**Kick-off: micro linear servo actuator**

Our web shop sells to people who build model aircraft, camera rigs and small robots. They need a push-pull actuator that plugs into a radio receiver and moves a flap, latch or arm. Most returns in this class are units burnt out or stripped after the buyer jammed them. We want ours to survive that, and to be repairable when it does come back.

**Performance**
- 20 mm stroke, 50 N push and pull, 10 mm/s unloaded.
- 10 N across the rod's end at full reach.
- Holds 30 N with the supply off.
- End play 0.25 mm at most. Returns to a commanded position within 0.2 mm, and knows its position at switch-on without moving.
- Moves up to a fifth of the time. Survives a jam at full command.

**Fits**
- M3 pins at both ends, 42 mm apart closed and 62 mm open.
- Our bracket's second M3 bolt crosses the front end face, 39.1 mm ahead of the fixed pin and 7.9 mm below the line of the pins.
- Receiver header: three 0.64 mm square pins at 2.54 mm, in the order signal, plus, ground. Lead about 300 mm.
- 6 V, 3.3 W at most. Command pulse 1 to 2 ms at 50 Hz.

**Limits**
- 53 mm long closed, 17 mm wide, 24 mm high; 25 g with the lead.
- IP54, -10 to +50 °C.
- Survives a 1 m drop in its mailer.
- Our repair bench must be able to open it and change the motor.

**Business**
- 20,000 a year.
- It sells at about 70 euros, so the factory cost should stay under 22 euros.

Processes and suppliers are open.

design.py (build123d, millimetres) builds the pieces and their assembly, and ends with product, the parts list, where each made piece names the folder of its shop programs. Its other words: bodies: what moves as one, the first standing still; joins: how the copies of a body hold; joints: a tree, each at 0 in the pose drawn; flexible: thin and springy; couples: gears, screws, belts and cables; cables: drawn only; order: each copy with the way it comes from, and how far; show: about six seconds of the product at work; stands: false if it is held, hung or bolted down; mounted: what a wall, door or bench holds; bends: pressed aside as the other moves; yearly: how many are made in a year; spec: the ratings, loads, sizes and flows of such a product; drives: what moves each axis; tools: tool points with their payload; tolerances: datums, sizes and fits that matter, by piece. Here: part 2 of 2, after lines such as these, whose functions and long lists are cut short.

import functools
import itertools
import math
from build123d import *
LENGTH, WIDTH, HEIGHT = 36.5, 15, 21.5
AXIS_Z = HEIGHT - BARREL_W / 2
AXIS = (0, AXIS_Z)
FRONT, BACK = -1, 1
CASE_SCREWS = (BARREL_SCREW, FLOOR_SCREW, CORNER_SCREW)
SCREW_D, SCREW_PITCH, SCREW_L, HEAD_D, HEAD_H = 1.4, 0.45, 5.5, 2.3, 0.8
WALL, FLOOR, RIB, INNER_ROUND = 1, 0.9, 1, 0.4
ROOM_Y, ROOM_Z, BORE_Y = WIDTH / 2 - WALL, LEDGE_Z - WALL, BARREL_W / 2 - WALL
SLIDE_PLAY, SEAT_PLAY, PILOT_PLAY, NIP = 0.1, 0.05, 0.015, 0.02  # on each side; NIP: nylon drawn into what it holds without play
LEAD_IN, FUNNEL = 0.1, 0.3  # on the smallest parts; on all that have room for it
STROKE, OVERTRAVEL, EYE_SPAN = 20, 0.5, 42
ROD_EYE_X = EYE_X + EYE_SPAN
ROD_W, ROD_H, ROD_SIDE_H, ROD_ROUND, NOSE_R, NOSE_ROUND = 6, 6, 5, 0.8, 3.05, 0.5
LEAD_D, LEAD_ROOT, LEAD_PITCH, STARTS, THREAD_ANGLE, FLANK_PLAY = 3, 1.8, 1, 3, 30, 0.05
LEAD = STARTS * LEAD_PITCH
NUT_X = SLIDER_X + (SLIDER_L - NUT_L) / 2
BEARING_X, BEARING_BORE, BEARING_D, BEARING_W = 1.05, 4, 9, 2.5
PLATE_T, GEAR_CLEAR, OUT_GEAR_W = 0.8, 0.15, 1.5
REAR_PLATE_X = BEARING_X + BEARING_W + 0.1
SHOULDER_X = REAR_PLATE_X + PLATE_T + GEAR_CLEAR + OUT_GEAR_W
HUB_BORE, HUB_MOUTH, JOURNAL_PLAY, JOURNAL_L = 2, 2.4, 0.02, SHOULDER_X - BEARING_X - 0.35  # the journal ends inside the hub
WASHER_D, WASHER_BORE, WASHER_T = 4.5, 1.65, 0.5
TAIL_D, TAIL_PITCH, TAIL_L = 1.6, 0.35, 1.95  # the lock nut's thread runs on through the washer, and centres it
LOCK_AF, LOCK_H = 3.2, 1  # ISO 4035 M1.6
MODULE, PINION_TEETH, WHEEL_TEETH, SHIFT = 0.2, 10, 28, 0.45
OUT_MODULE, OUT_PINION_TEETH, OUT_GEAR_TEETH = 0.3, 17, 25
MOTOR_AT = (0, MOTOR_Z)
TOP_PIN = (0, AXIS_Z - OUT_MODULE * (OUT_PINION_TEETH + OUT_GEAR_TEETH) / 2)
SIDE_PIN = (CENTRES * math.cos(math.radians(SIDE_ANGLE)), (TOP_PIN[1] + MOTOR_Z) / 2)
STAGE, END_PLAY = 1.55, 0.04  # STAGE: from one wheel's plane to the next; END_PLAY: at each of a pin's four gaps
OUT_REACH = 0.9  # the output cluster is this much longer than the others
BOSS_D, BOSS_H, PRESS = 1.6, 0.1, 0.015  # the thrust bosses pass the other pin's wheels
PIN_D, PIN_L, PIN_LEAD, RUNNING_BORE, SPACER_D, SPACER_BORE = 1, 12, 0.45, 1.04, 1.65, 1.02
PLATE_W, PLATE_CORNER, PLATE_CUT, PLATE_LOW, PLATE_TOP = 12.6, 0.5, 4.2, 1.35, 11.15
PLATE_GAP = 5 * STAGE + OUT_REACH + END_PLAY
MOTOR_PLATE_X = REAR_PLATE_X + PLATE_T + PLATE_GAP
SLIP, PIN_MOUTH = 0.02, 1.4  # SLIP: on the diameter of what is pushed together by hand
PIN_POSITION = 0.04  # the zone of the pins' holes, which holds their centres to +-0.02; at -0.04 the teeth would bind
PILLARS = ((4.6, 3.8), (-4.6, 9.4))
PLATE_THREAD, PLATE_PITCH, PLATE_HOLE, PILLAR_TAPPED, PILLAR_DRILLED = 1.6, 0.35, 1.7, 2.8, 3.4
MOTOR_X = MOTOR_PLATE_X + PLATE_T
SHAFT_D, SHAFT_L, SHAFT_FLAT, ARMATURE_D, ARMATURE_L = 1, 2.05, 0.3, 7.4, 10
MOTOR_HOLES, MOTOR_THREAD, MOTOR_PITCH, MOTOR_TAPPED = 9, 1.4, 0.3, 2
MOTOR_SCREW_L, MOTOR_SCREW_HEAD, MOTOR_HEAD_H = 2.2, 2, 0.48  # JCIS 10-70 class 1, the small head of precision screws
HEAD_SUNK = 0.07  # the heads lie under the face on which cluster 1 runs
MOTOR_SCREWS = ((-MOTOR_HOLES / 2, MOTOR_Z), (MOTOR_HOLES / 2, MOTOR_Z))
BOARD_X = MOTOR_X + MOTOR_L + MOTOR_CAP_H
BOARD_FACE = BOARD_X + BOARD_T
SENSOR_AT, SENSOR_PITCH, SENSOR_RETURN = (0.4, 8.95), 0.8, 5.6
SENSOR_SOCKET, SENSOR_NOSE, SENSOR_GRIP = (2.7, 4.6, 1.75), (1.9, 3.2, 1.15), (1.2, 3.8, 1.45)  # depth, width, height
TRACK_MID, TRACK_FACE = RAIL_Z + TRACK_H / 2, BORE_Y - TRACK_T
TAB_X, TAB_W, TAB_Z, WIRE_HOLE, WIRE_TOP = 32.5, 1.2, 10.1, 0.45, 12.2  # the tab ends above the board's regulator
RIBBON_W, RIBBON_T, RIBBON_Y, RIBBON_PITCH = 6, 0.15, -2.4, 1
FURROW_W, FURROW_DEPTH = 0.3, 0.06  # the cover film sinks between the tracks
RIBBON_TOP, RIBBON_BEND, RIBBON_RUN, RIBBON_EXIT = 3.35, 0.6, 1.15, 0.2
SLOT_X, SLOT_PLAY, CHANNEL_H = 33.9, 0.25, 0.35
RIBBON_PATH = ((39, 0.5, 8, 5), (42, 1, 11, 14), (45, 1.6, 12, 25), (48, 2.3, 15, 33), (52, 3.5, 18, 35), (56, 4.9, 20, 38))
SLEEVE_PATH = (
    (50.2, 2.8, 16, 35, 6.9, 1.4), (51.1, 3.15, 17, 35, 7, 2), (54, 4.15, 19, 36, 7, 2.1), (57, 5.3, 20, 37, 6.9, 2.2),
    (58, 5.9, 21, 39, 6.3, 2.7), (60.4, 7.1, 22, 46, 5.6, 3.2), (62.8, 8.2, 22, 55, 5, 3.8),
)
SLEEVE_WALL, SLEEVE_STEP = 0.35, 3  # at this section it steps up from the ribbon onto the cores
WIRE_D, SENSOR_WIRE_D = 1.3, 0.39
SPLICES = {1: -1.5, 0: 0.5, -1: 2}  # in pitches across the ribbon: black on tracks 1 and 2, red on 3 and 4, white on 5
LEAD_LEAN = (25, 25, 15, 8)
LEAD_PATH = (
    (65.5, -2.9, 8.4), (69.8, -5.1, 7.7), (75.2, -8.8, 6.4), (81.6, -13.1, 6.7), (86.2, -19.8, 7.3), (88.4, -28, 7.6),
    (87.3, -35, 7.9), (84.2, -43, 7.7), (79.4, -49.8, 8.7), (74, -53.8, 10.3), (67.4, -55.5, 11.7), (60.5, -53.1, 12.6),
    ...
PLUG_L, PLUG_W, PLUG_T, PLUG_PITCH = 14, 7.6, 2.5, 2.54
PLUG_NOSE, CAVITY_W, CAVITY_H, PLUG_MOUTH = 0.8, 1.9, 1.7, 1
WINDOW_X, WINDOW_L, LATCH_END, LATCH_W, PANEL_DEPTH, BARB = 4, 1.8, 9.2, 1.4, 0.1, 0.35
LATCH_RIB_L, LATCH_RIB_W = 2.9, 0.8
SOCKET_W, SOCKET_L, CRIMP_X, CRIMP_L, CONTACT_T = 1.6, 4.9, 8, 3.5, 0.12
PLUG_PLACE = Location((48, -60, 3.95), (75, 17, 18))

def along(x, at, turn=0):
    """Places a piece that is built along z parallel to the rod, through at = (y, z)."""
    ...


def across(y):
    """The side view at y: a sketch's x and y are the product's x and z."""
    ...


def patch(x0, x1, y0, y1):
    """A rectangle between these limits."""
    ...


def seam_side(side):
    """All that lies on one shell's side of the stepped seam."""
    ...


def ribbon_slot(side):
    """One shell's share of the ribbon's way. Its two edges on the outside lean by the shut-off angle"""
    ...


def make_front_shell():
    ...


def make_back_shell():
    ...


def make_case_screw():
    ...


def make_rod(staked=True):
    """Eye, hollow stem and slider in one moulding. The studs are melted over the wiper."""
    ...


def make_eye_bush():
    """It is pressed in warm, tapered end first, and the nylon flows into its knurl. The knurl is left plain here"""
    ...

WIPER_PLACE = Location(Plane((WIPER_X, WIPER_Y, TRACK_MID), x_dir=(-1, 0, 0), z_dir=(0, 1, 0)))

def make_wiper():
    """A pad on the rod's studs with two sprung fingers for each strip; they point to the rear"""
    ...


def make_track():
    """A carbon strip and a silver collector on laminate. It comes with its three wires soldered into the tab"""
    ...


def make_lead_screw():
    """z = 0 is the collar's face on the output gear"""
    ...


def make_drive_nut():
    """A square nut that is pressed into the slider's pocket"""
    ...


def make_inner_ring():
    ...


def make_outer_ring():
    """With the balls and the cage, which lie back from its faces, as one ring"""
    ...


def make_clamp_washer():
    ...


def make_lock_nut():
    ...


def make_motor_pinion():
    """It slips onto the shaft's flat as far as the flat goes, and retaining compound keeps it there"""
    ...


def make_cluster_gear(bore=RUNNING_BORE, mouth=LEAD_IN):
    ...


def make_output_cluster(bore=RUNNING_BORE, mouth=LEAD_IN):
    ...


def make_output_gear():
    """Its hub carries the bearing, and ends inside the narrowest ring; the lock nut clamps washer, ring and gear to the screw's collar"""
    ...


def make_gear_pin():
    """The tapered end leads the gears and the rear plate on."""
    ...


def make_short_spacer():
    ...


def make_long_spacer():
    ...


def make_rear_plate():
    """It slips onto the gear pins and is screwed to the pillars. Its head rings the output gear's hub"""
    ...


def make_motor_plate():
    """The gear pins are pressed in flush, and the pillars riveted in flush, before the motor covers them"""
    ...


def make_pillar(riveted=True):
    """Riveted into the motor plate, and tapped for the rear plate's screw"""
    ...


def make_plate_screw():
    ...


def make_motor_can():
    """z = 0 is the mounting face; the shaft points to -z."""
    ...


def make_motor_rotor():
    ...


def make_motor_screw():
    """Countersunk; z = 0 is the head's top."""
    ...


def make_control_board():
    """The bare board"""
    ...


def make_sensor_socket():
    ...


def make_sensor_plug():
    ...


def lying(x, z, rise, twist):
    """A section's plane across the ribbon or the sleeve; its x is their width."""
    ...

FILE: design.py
def ribbon_inside():
    """Side view of the ribbon from the board along the floor and out through the slot."""
    x = BOARD_FACE + RIBBON_T / 2
    with BuildSketch() as run:
        with BuildLine():
            FilletPolyline((x, RIBBON_TOP), (x, RIBBON_RUN), (SLOT_X + 0.4, RIBBON_RUN), (LENGTH - WALL + 0.1, RIBBON_EXIT), (LENGTH, RIBBON_EXIT), radius=RIBBON_BEND)
        trace(line_width=RIBBON_T)
    return run.sketch


def make_ribbon():
    with BuildPart() as ribbon:
        with BuildSketch([lying(*row) for row in ((LENGTH, RIBBON_EXIT, 0, 0), *RIBBON_PATH)]):
            Rectangle(RIBBON_W, RIBBON_T)
            with Locations((0, RIBBON_T / 2)):
                with GridLocations(RIBBON_PITCH, 0, 4, 1):
                    Rectangle(FURROW_W, 2 * FURROW_DEPTH, mode=Mode.SUBTRACT)
        loft()
        with BuildSketch(across(RIBBON_Y)):
            add(ribbon_inside())
        extrude(amount=RIBBON_W / 2, both=True)
    return ribbon.part


def make_ribbon_seal():
    """A bead of sealant that shuts the slot and grips the ribbon"""
    with BuildPart() as seal:
        for side in (FRONT, BACK):
            add(ribbon_slot(side) & seam_side(side))
        with BuildSketch(across(RIBBON_Y)):
            add(patch(SLOT_X - WALL, LENGTH - WALL, LEAD_IN, FLOOR + 0.3))
        extrude(amount=RIBBON_W, both=True, mode=Mode.INTERSECT)
        with BuildSketch(across(RIBBON_Y)):
            add(ribbon_inside())
        extrude(amount=RIBBON_W / 2, both=True, mode=Mode.SUBTRACT)
    return seal.part


def make_sleeve():
    with BuildPart() as sleeve:
        for wall, mode in ((0, Mode.ADD), (SLEEVE_WALL, Mode.SUBTRACT)):
            for sections in (SLEEVE_PATH[:SLEEVE_STEP + 1], SLEEVE_PATH[SLEEVE_STEP:]):
                for *place, width, thickness in sections:
                    with BuildSketch(lying(*place)):
                        SlotOverall(width - 2 * wall, thickness - 2 * wall)
                loft(mode=mode)
    return sleeve.part


def make_plug_housing():
    """x runs from the nose to the wires; the latches lie on +z, pin 1 at -y."""
    face, latch_x = PLUG_T / 2, WINDOW_X + WINDOW_L
    with BuildPart() as plug:
        Box(PLUG_L, PLUG_W, PLUG_T, align=(Align.MIN, Align.CENTER, Align.CENTER))
        with BuildSketch(Plane.YZ.offset(PLUG_NOSE)):
            with GridLocations(PLUG_PITCH, 0, 3, 1):
                Rectangle(CAVITY_W, CAVITY_H)
        extrude(amount=PLUG_L, mode=Mode.SUBTRACT)
        with BuildSketch(Plane.YZ):
            with GridLocations(PLUG_PITCH, 0, 3, 1):
                Rectangle(PLUG_MOUTH + 0.6, PLUG_MOUTH + 0.6)
        extrude(amount=PLUG_NOSE, taper=20, mode=Mode.SUBTRACT)
        with BuildSketch(Plane.XY.offset(face)):
            add(patch(WINDOW_X - 0.1, LATCH_END + 0.2, -PLUG_W, PLUG_W))
            with Locations((WINDOW_X - 1.4, -PLUG_PITCH)):  # marks pin 1
                Triangle(a=1.4, b=1.8, c=1.8, rotation=90)
        extrude(amount=-PANEL_DEPTH, mode=Mode.SUBTRACT)
        with BuildSketch(Plane.XY.offset(face)):
            with GridLocations(0, PLUG_PITCH, 1, 3):
                add(patch(WINDOW_X, LATCH_END, -CAVITY_W / 2, CAVITY_W / 2))
                add(patch(latch_x, LATCH_END, -LATCH_W / 2, LATCH_W / 2), mode=Mode.SUBTRACT)
        extrude(amount=-face, mode=Mode.SUBTRACT)
        with BuildSketch(Plane.XY.offset(face)):  # a rib on each latch
            with Locations(((latch_x + LATCH_END) / 2, 0)):
                with GridLocations(0, PLUG_PITCH, 1, 3):
                    SlotOverall(LATCH_RIB_L, LATCH_RIB_W)
        extrude(amount=-PANEL_DEPTH)
        with BuildSketch([across(k * PLUG_PITCH) for k in (-1, 0, 1)]):
            Polygon((latch_x, CAVITY_H / 2 - BARB), (latch_x + 1.2, CAVITY_H / 2), (latch_x, CAVITY_H / 2), align=None)
        extrude(amount=LATCH_W / 2, both=True)
    return plug.part


def make_plug_contact():
    """A socket box, a neck and the crimp barrel; x = 0 is its nose."""
    with BuildPart() as contact:
        with BuildSketch(Plane.YZ):
            RectangleRounded(SOCKET_W, SOCKET_W, 2 * CONTACT_T)
            Rectangle(SOCKET_W - 2 * CONTACT_T, SOCKET_W - 2 * CONTACT_T, mode=Mode.SUBTRACT)
        extrude(amount=SOCKET_L)
        with BuildSketch(Plane.YZ.offset(CRIMP_X)):
            Circle(SOCKET_W / 2)
            Circle(SOCKET_W / 2 - CONTACT_T, mode=Mode.SUBTRACT)
        extrude(amount=CRIMP_L)
        with BuildSketch(Plane.XY.offset(-SOCKET_W / 2)):
            add(patch(0, CRIMP_X + CRIMP_L, -SOCKET_W / 4, SOCKET_W / 4))
        extrude(amount=CONTACT_T)
    return contact.part


# Places

def cluster_x(n):
    """The pinion end of cluster n; 1 is next to the motor, 4 carries the output pinion."""
    return MOTOR_PLATE_X - (n + 1) * STAGE - (OUT_REACH if n == 4 else 0)


def pin_of(n):
    """The axis of cluster n; 0 is the motor."""
    return MOTOR_AT if n == 0 else SIDE_PIN if n % 2 else TOP_PIN


def turn_of(n):
    """How far cluster n stands turned, so that its pinion meshes with the next wheel."""
    if n == 4:
        return 180 / OUT_PINION_TEETH  # half a tooth, as the output gear stands with a tooth on +y
    (y0, z0), (y1, z1) = pin_of(n), pin_of(n + 1)
    way = math.degrees(math.atan2(z1 - z0, y1 - y0))
    return (way - (180 - WHEEL_TEETH * (way + 180 - turn_of(n + 1))) / PINION_TEETH) % (360 / PINION_TEETH)


def core(k):
    """The way of one core of the lead, with its directions: k = 1 black, 0 red, -1 white."""
    ends = [lying(*row[:4]) for row in (RIBBON_PATH[-1], SLEEVE_PATH[-1])]
    way = [(end.origin + end.x_dir * aside, end.z_dir) for end, aside in zip(ends, (SPLICES[k] * RIBBON_PITCH, -k * WIRE_D))]
    points = [way[-1][0], *(Vector(p) + Vector(0, 0, k * WIRE_D).rotate(Axis.X, lean) for p, lean in itertools.zip_longest(LEAD_PATH, LEAD_LEAN, fillvalue=0))]
    plug = Plane(PLUG_PLACE)
    tail = [plug.from_local_coords((x, k * apart, 0)) for x, apart in ((PLUG_L + 5, 0.8 * PLUG_PITCH), (PLUG_L, PLUG_PITCH), (PLUG_NOSE + CRIMP_X + 1, PLUG_PITCH))]
    points += tail[:2]
    way += [(b, (c - b).normalized() * (b - a).length + (b - a).normalized() * (c - b).length) for a, b, c in zip(points, points[1:], points[2:])]
    way += [(p, -plug.x_dir) for p in tail[1:]]
    return [["frame", list(p), list(d.normalized())] for p, d in way]


def sensor_wire(k):
    """From the plug's way k, counted from the top, in a loop under the socket and up to the track's tab."""
    y, z = SENSOR_AT[0] - SENSOR_SOCKET[0] / 2 - SENSOR_GRIP[0], SENSOR_AT[1] + (1 - k) * SENSOR_PITCH
    radius, lane, hole_z = (z - SENSOR_RETURN) / 2, TAB_X + (k - 1) * 1.1 * SENSOR_WIRE_D, WIRE_TOP - k * SENSOR_PITCH
    riser = (SENSOR_AT[0] + SENSOR_SOCKET[0] / 2 + TRACK_FACE - 1) / 2
    way = (((BOARD_FACE + SENSOR_SOCKET[2] / 2, y, z), (0, -1, 0)), ((lane - 0.2, y - radius, z - radius), (0, 0, -1)), ((lane, y, SENSOR_RETURN), (0, 1, 0)),
           ((lane, SENSOR_AT[0], SENSOR_RETURN), (0, 1, 0)), ((lane, riser, SENSOR_RETURN + riser - SENSOR_AT[0]), (0, 0, 1)),
           ((lane, riser, hole_z + riser - TRACK_FACE), (0, 0, 1)), ((TAB_X, TRACK_FACE, hole_z), (0, 1, 0)))
    return [["frame", list(at), list(heading)] for at, heading in way]


if __name__ == "__main__":
    case_screw, motor_screw, plate_screw, pillar = make_case_screw(), make_motor_screw(), make_plate_screw(), make_pillar()
    gear_pin, cluster_gear, contact = make_gear_pin(), make_cluster_gear(), make_plug_contact()
    rearward = Rot(180, 0, 0)
    assembly = Compound(children=[
        Location() * make_back_shell(),  # Back shell-1
        Location() * make_front_shell(),  # Front shell-1
        *[Location((x, y, z), (90, 0, 20)) * case_screw for x, z, y in CASE_SCREWS],  # Case screw
        Location() * make_rod(),  # Rod-1
        Location((ROD_EYE_X, -ROD_W / 2, AXIS_Z), (-90, 0, 0)) * make_eye_bush(),  # Eye bush-1
        along(NUT_X, AXIS) * make_drive_nut(),  # Drive nut-1
        WIPER_PLACE * make_wiper(),  # Wiper-1
        across(BORE_Y).location * make_track(),  # Track-1
        along(SHOULDER_X, AXIS) * make_lead_screw(),  # Lead screw-1
        along(BEARING_X, AXIS) * make_inner_ring(),  # Bearing inner ring-1
        along(BEARING_X, AXIS) * make_outer_ring(),  # Bearing outer ring-1
        along(SHOULDER_X, AXIS) * rearward * make_output_gear(),  # Output gear-1
        along(BEARING_X - WASHER_T, AXIS) * make_clamp_washer(),  # Clamp washer-1
        along(BEARING_X - WASHER_T - LOCK_H, AXIS) * make_lock_nut(),  # Lock nut-1
        along(MOTOR_X, MOTOR_AT) * make_motor_can(),  # Motor can-1
        along(MOTOR_X, MOTOR_AT, turn_of(0)) * make_motor_rotor(),  # Motor rotor-1
        along(MOTOR_X - SHAFT_L, MOTOR_AT, turn_of(0)) * make_motor_pinion(),  # Motor pinion-1
        along(MOTOR_PLATE_X, (0, 0)) * make_motor_plate(),  # Motor plate-1
        along(REAR_PLATE_X, (0, 0)) * make_rear_plate(),  # Rear plate-1
        *[along(MOTOR_PLATE_X + HEAD_SUNK, at) * rearward * motor_screw for at in MOTOR_SCREWS],  # Motor screw
        *[along(MOTOR_PLATE_X, at) * rearward * pillar for at in PILLARS],  # Pillar
        *[along(REAR_PLATE_X, at) * rearward * plate_screw for at in PILLARS],  # Plate screw
        *[along(MOTOR_X - PIN_L, at) * gear_pin for at in (SIDE_PIN, TOP_PIN)],  # Gear pin
        along(cluster_x(0), TOP_PIN) * make_short_spacer(),  # Short spacer-1
        along(cluster_x(4), SIDE_PIN) * make_long_spacer(),  # Long spacer-1
        *[along(cluster_x(n), pin_of(n), turn_of(n)) * cluster_gear for n in (1, 2, 3)],  # Cluster gear
        along(cluster_x(4), TOP_PIN, turn_of(4)) * make_output_cluster(),  # Output cluster-1
        along(BOARD_X, MOTOR_AT) * make_control_board(),  # Control board-1
        along(BOARD_FACE, SENSOR_AT) * make_sensor_socket(),  # Sensor socket-1
        along(BOARD_FACE, SENSOR_AT) * make_sensor_plug(),  # Sensor plug-1
        Location() * make_ribbon(),  # Ribbon-1
        Location() * make_ribbon_seal(),  # Ribbon seal-1
        Location() * make_sleeve(),  # Sleeve-1
        PLUG_PLACE * make_plug_housing(),  # Plug housing-1
        *[PLUG_PLACE * Pos(PLUG_NOSE + SEAT_PLAY, k * PLUG_PITCH, 0) * contact for k in (-1, 0, 1)],  # Plug contact
    ])

MOTOR = "brushed DC motor N20 with a flat on its shaft, 6 V, 20000 rpm, 0.55 A and 1.3 mN m stalled"
BEARING = "ball bearing 618/4, 4 x 9 x 2.5, open, greased, 225 N static"
GREASE = "plastic-safe synthetic grease (PAO with PTFE)"
GEAR_STEEL = "case-hardening steel 16MnCr5"
PLUG = "servo plug, 3-way, 2.54 pitch, with crimp sockets, 3 A"
X_WAY, REAR, NEAR, UP = [1, 0, 0], [-1, 0, 0], [0, -1, 0], [0, 0, 1]
STAGE_RATIO = -WHEEL_TEETH / PINION_TEETH


def made(folder, material, finish, **more):
    return {"folder": folder, "material": material, "finish": finish, **more}


def spindle(name, at, x):
    return {"name": name, "type": "hinge", "on": "frame", "moves": name, "at": [x, *at], "axis": X_WAY}


def pin_holes(d):
    """A gear plate's two reamed holes, measured from its face and the top pin's hole."""
    holes = [[*at, PLATE_T / 2] for at in (TOP_PIN, SIDE_PIN)]
    return {"datums": [[0, PLATE_LOW + 1, 0], *holes], "features": [{"at": at, "d": d, "size": "H7", "position": PIN_POSITION} for at in holes]}


def put(*copies, way=None, travel=None, **more):
    return {"put": list(copies), **({"from": way, "travel": travel} if way else {}), **more}


product = {
    "name": "Micro linear servo actuator, 20 mm stroke, 90:1, 6 V",
    "yearly": 20000,
    "pieces": {
        "Back shell": made("back_shell", "PA6-GF30", "#343436 plastic"),
        "Front shell": made("front_shell", "PA6-GF30", "#343436 plastic"),
        "Rod": made("rod", "PA6-GF30", "#343436 plastic", set=True),
        "Eye bush": made("eye_bush", "stainless steel 303", "stainless steel"),
        "Drive nut": made("drive_nut", "brass C360", "brass"),
        "Wiper": made("wiper", "phosphor bronze", "gold", flexible=True),
        "Lead screw": made("lead_screw", "stainless steel 304", "stainless steel",
                           threads=[{"male": True, "d": TAIL_D, "pitch": TAIL_PITCH, "from": [0, 0, -JOURNAL_L - TAIL_PITCH], "to": [0, 0, -JOURNAL_L - TAIL_L]}]),
        "Output gear": made("output_gear", GEAR_STEEL, "steel"),
        "Output cluster": made("output_cluster", GEAR_STEEL, "steel"),
        "Cluster gear": made("cluster_gear", GEAR_STEEL, "steel"),
        "Motor pinion": made("motor_pinion", GEAR_STEEL, "steel"),
        "Short spacer": made("short_spacer", "brass C360", "brass"),
        "Long spacer": made("long_spacer", "brass C360", "brass"),
        "Motor plate": made("motor_plate", "brass C260", "brass"),
        "Rear plate": made("rear_plate", "brass C260", "brass"),
        "Pillar": made("pillar", "brass C260", "brass", set=True,
                       threads=[{"male": False, "d": PLATE_THREAD, "pitch": PLATE_PITCH, "from": [0, 0, PLATE_GAP], "to": [0, 0, PLATE_GAP - PILLAR_TAPPED]}]),
        "Control board": made("control_board", "FR4", "#1d6b3c plastic"),  # green solder mask under a varnish
        "Case screw": {"bought": "thread-forming screw 1.4 x 5.5, pan head, cross recess", "material": "steel", "finish": "chrome", "grams": 0.08,
                       "threads": [{"male": True, "d": SCREW_D, "pitch": -SCREW_PITCH, "from": [0, 0, 0], "to": [0, 0, -SCREW_L]}]},
        "Motor screw": {"bought": "countersunk precision screw JCIS 10-70 M1.4 x 2.2, cross recess, with locking patch", "material": "steel", "finish": "zinc steel", "grams": 0.03,
                        "threads": [{"male": True, "d": MOTOR_THREAD, "pitch": MOTOR_PITCH, "from": [0, 0, -MOTOR_HEAD_H], "to": [0, 0, -MOTOR_SCREW_L]}]},
        "Plate screw": {"bought": "ISO7045 M1.6x3"},
        "Lock nut": {"bought": "ISO4035 M1.6"},
        "Clamp washer": {"bought": "hardened washer 1.65 x 4.5 x 0.5", "material": "spring steel", "finish": "steel", "grams": 0.05},
        "Gear pin": {"bought": "dowel pin DIN 6325 1 x 12, hardened and ground", "material": "bearing steel 100Cr6", "finish": "steel", "grams": 0.07},
        "Bearing inner ring": {"bought": BEARING, "material": "bearing steel 100Cr6", "finish": "steel", "grams": 0.17},
        "Bearing outer ring": {"bought": BEARING, "material": "bearing steel 100Cr6", "finish": "steel", "grams": 0.48},
        "Motor can": {"bought": MOTOR, "material": "steel", "finish": "zinc steel", "grams": 4.2,
                      "threads": [{"male": False, "d": MOTOR_THREAD, "pitch": MOTOR_PITCH, "from": [y, 0, 0], "to": [y, 0, MOTOR_TAPPED]} for y, _ in MOTOR_SCREWS]},
        "Motor rotor": {"bought": MOTOR, "material": "steel", "finish": "steel", "grams": 1.8},
        "Track": {"bought": "linear potentiometer element, carbon track, 5 kohm, 22 mm, with three wires", "material": "FR4", "finish": "dark grey paint", "grams": 0.09},  # a potentiometer maker screen-prints it to this outline
        "Sensor socket": {"bought": "board socket JST SM03B-SURS, 3-way, 0.8 pitch, side entry, 0.5 A", "material": "PA6", "finish": "#e6dfc8 plastic", "grams": 0.02},
        "Sensor plug": {"bought": "keyed plug JST 03SUR-32S, 3-way, 0.8 pitch, 0.5 A", "material": "PA6", "finish": "#e6dfc8 plastic", "grams": 0.02},
        "Ribbon": {"bought": "flat flex cable, polyimide, 5 tracks at 1 mm, 0.5 A each", "material": "polyimide", "finish": "#d0821e plastic", "grams": 0.06, "flexible": True},  # copper between two films, cut to length
        "Ribbon seal": {"bought": "bead of flexible epoxy sealant", "material": "epoxy", "finish": "black plastic", "grams": 0.01},
        "Sleeve": {"bought": "heat-shrink sleeve 6.4, polyolefin with hot-melt lining, 14 long", "material": "polyolefin", "finish": "#2c2c2e plastic", "grams": 0.1, "flexible": True},
        "Plug housing": {"bought": PLUG, "material": "PBT", "finish": "#28282a plastic", "grams": 0.17},
        "Plug contact": {"bought": PLUG, "material": "phosphor bronze", "finish": "chrome", "grams": 0.06},
    },
    "bodies": {
        "frame": ["Back shell-1", "Front shell-1"],
        "rod": ["Rod-1", "Eye bush-1", "Drive nut-1", "Wiper-1"],
        "lead screw": ["Lead screw-1", "Output gear-1", "Bearing inner ring-1", "Clamp washer-1", "Lock nut-1"],
        "cluster 4": ["Output cluster-1"],
        **{f"cluster {n}": [f"Cluster gear-{n}"] for n in (3, 2, 1)},
        "rotor": ["Motor rotor-1", "Motor pinion-1"],
    },
    "joins": [
        ["Eye bush-1", "Rod-1", "press"],
        ["Drive nut-1", "Rod-1", "press"],
        ["Rod-1", "Wiper-1", "stake"],
        ["Track-1", "Back shell-1", "glue"],
        ["Lock nut-1", "Lead screw-1", "glue"],  # threadlocker: the nut turns and reverses with the screw
        ["Motor pinion-1", "Motor rotor-1", "glue"],  # retaining compound; the flat carries the torque
        *[[f"Plate screw-{n}", f"Pillar-{n}", "glue"] for n in (1, 2)],  # threadlocker
        *[[f"Gear pin-{n}", "Motor plate-1", "press"] for n in (1, 2)],
        *[[f"Pillar-{n}", "Motor plate-1", "stake"] for n in (1, 2)],
        ["Control board-1", "Motor can-1", "solder"],
        ["Sensor socket-1", "Control board-1", "solder"],
        ["Sensor plug-1", "Sensor socket-1", "press"],
        ["Ribbon-1", "Control board-1", "solder"],
        *[["Ribbon seal-1", copy, "glue"] for copy in ("Back shell-1", "Front shell-1", "Ribbon-1")],  # a knife parts the bead when the case is opened
        ["Sleeve-1", "Ribbon-1", "crimp"],  # shrunk on by heat, and its hot-melt lining grips the soldered splice
    ],
    "joints": [
        {"name": "stroke", "type": "slide", "on": "frame", "moves": "rod", "at": [LENGTH, *AXIS], "axis": X_WAY, "range": [0, STROKE]},  # the controller's; the moulded stops lie 0.5 beyond
        spindle("lead screw", AXIS, BEARING_X + BEARING_W / 2),
        *[spindle(f"cluster {n}", pin_of(n), cluster_x(n) + STAGE) for n in (4, 3, 2, 1)],
        spindle("rotor", MOTOR_AT, MOTOR_X),
    ],
    "couples": [
        {"follows": "lead screw", "drive": "stroke", "ratio": -360 / LEAD, "starts": STARTS, "between": ["Lead screw-1", "Drive nut-1"]},
        {"follows": "cluster 4", "drive": "lead screw", "ratio": -OUT_GEAR_TEETH / OUT_PINION_TEETH, "between": ["Output cluster-1", "Output gear-1"]},
        {"follows": "cluster 3", "drive": "cluster 4", "ratio": STAGE_RATIO, "between": ["Cluster gear-3", "Output cluster-1"]},
        {"follows": "cluster 2", "drive": "cluster 3", "ratio": STAGE_RATIO, "between": ["Cluster gear-2", "Cluster gear-3"]},
        {"follows": "cluster 1", "drive": "cluster 2", "ratio": STAGE_RATIO, "between": ["Cluster gear-1", "Cluster gear-2"]},
        {"follows": "rotor", "drive": "cluster 1", "ratio": STAGE_RATIO, "between": ["Motor pinion-1", "Cluster gear-1"]},
    ],
    "bends": [["Wiper-1", "Track-1"]],
    # Both plates are reamed in one jig, so that its error is the same in both, and a two-pin gauge checks each plate.
    "tolerances": {"Motor plate": pin_holes(PIN_D - PRESS), "Rear plate": pin_holes(PIN_D + SLIP)},

    # 20000 rpm / 90.4 x 3 mm = 11 mm/s before friction. Stalled, the driver holds the motor to 0.51 A and 1.2 mN m: x 90.4 x 0.6 (gears) = 65 mN m on the screw.
    # That gives 73 N with a dry thread (friction 0.25, efficiency 0.54) and 100 N with fresh grease (0.11, 0.74).
    "drives": [{"joint": "stroke", "by": ["Motor can-1", "Motor rotor-1"], "rated": 50, "peak": 73, "speed": 10, "brake": False}],
    "tools": [{"on": "Eye bush-1", "at": [ROD_EYE_X, *AXIS], "payload_kg": 5}],  # lifted along the stroke; across it the rod bears 10 N
    # Rails: 6 V, 0.55 A at most, from the receiver by plug pins 2 (red) and 3 (black), the lead and two ribbon tracks each;
    #   3.3 V, 5 mA, from the board's regulator, for the controller and the track.
    # Command: 1 to 2 ms at 50 Hz by plug pin 1 (white) and the fifth ribbon track to the controller.
    # Motor: a driver DRV8231A (3.7 A peak, with dead time, current limit and thermal cut-out) on the board, which is soldered onto the motor's two terminals.
    #   The controller reads the current, cuts the drive after 0.5 s of stall, and holds the duty to 20 %.
    # Position: the 5 kohm track's two ends and its collector reach the controller's converter by three wires and a keyed plug.
    # There is no brake and no stop input: pulling the plug cuts the drive.
    "cables": [
        *[{"d": WIRE_D, "finish": finish, "through": core(k)} for k, finish in ((1, "#202020 plastic"), (0, "#d8322e plastic"), (-1, "#efedf4 plastic"))],
        *[{"d": SENSOR_WIRE_D, "finish": f"{colour} plastic", "through": sensor_wire(k)} for k, colour in enumerate(("red", "yellow", "blue"))],
    ],
    "order": [
        {"group": "motor", "steps": [put("Motor can-1", "Motor rotor-1"), put("Motor pinion-1", way=REAR, travel=3)]},
        {"group": "rod", "steps": [
            put("Wiper-1"),
            put("Rod-1", way=NEAR, travel=2),
            put("Eye bush-1", way=NEAR, travel=8),
            put("Drive nut-1", way=NEAR, travel=8)]},
        {"group": "spindle", "steps": [
            put("Lead screw-1"),
            put("Output gear-1", way=REAR, travel=8),
            put("Rear plate-1", way=REAR, travel=6),
            put("Bearing inner ring-1", "Bearing outer ring-1", way=REAR, travel=5),
            put("Clamp washer-1", way=REAR, travel=3),
            put("Lock nut-1", way=REAR, travel=3),
            put("@rod", way=X_WAY, travel=9 * LEAD, lead=LEAD, at=[NUT_X, *AXIS], grease=GREASE)]},  # on the thread and the rod's flanks; the wiper's side stays dry
        {"group": "board", "steps": [put("Control board-1"), put("Sensor socket-1", way=X_WAY, travel=3), put("Ribbon-1", way=X_WAY, travel=4)]},
        {"group": "drive", "steps": [  # one screwed unit, which is run on the bench
            put("Motor plate-1"),
            put("Pillar-1", "Pillar-2", "Gear pin-1", "Gear pin-2", way=REAR, travel=3),  # in a jig that holds them square, on a flat anvil
            put("@motor", way=X_WAY, travel=4),
            put("Motor screw-1", "Motor screw-2", way=REAR, travel=13),
            put("Short spacer-1", way=REAR, travel=12),
            *[put(gear, way=REAR, travel=12, grease=GREASE) for gear in ("Cluster gear-1", "Cluster gear-2", "Cluster gear-3", "Output cluster-1")],  # on bores and teeth
            put("Long spacer-1", way=REAR, travel=6),
            put("@spindle", way=REAR, travel=42),
            put("Plate screw-1", "Plate screw-2", way=REAR, travel=6),
            put("@board", way=X_WAY, travel=4)]},  # the two solder joints and the ribbon's are then varnished by brush
        put("Back shell-1"),
        put("Track-1", way=NEAR, travel=12),
        put("@drive", way=NEAR, travel=16),
        put("Sensor plug-1", way=NEAR, travel=8),
        put("Front shell-1", way=NEAR, travel=10),
        put("Case screw-1", "Case screw-2", "Case screw-3", way=NEAR, travel=10),
        put("Ribbon seal-1", in_place="poured"),
        put("Sleeve-1", in_place="threaded"),  # slid over the splice from the lead's free end
        # The contacts are crimped to the cores, then pushed into the housing from behind until they latch
        put("Plug housing-1", "Plug contact-1", "Plug contact-2", "Plug contact-3", way=NEAR, travel=10),
    ],
    "show": [{"move": {"stroke": STROKE}, "seconds": 2, "steady": True}, {"move": {"stroke": STROKE / 2}, "seconds": 1}, {"move": {"stroke": STROKE}, "seconds": 1}, {"move": {"stroke": 0}, "seconds": 2, "steady": True}],
    "stands": False,
    "mounted": ["Back shell-1", "Front shell-1"],  # by the fixed eye
    "spec": {
        "grams": 21, "volts": 6, "watts": 3.3,
        "ip": 54,
        "loads": [{"on": "Eye bush-1", "newtons": 50, "way": way, "at": [ROD_EYE_X, *AXIS]} for way in (X_WAY, REAR)]
        + [{"on": "Eye bush-1", "newtons": 10, "way": [0, 0, -1], "at": [ROD_EYE_X, *AXIS]}],
    },
}
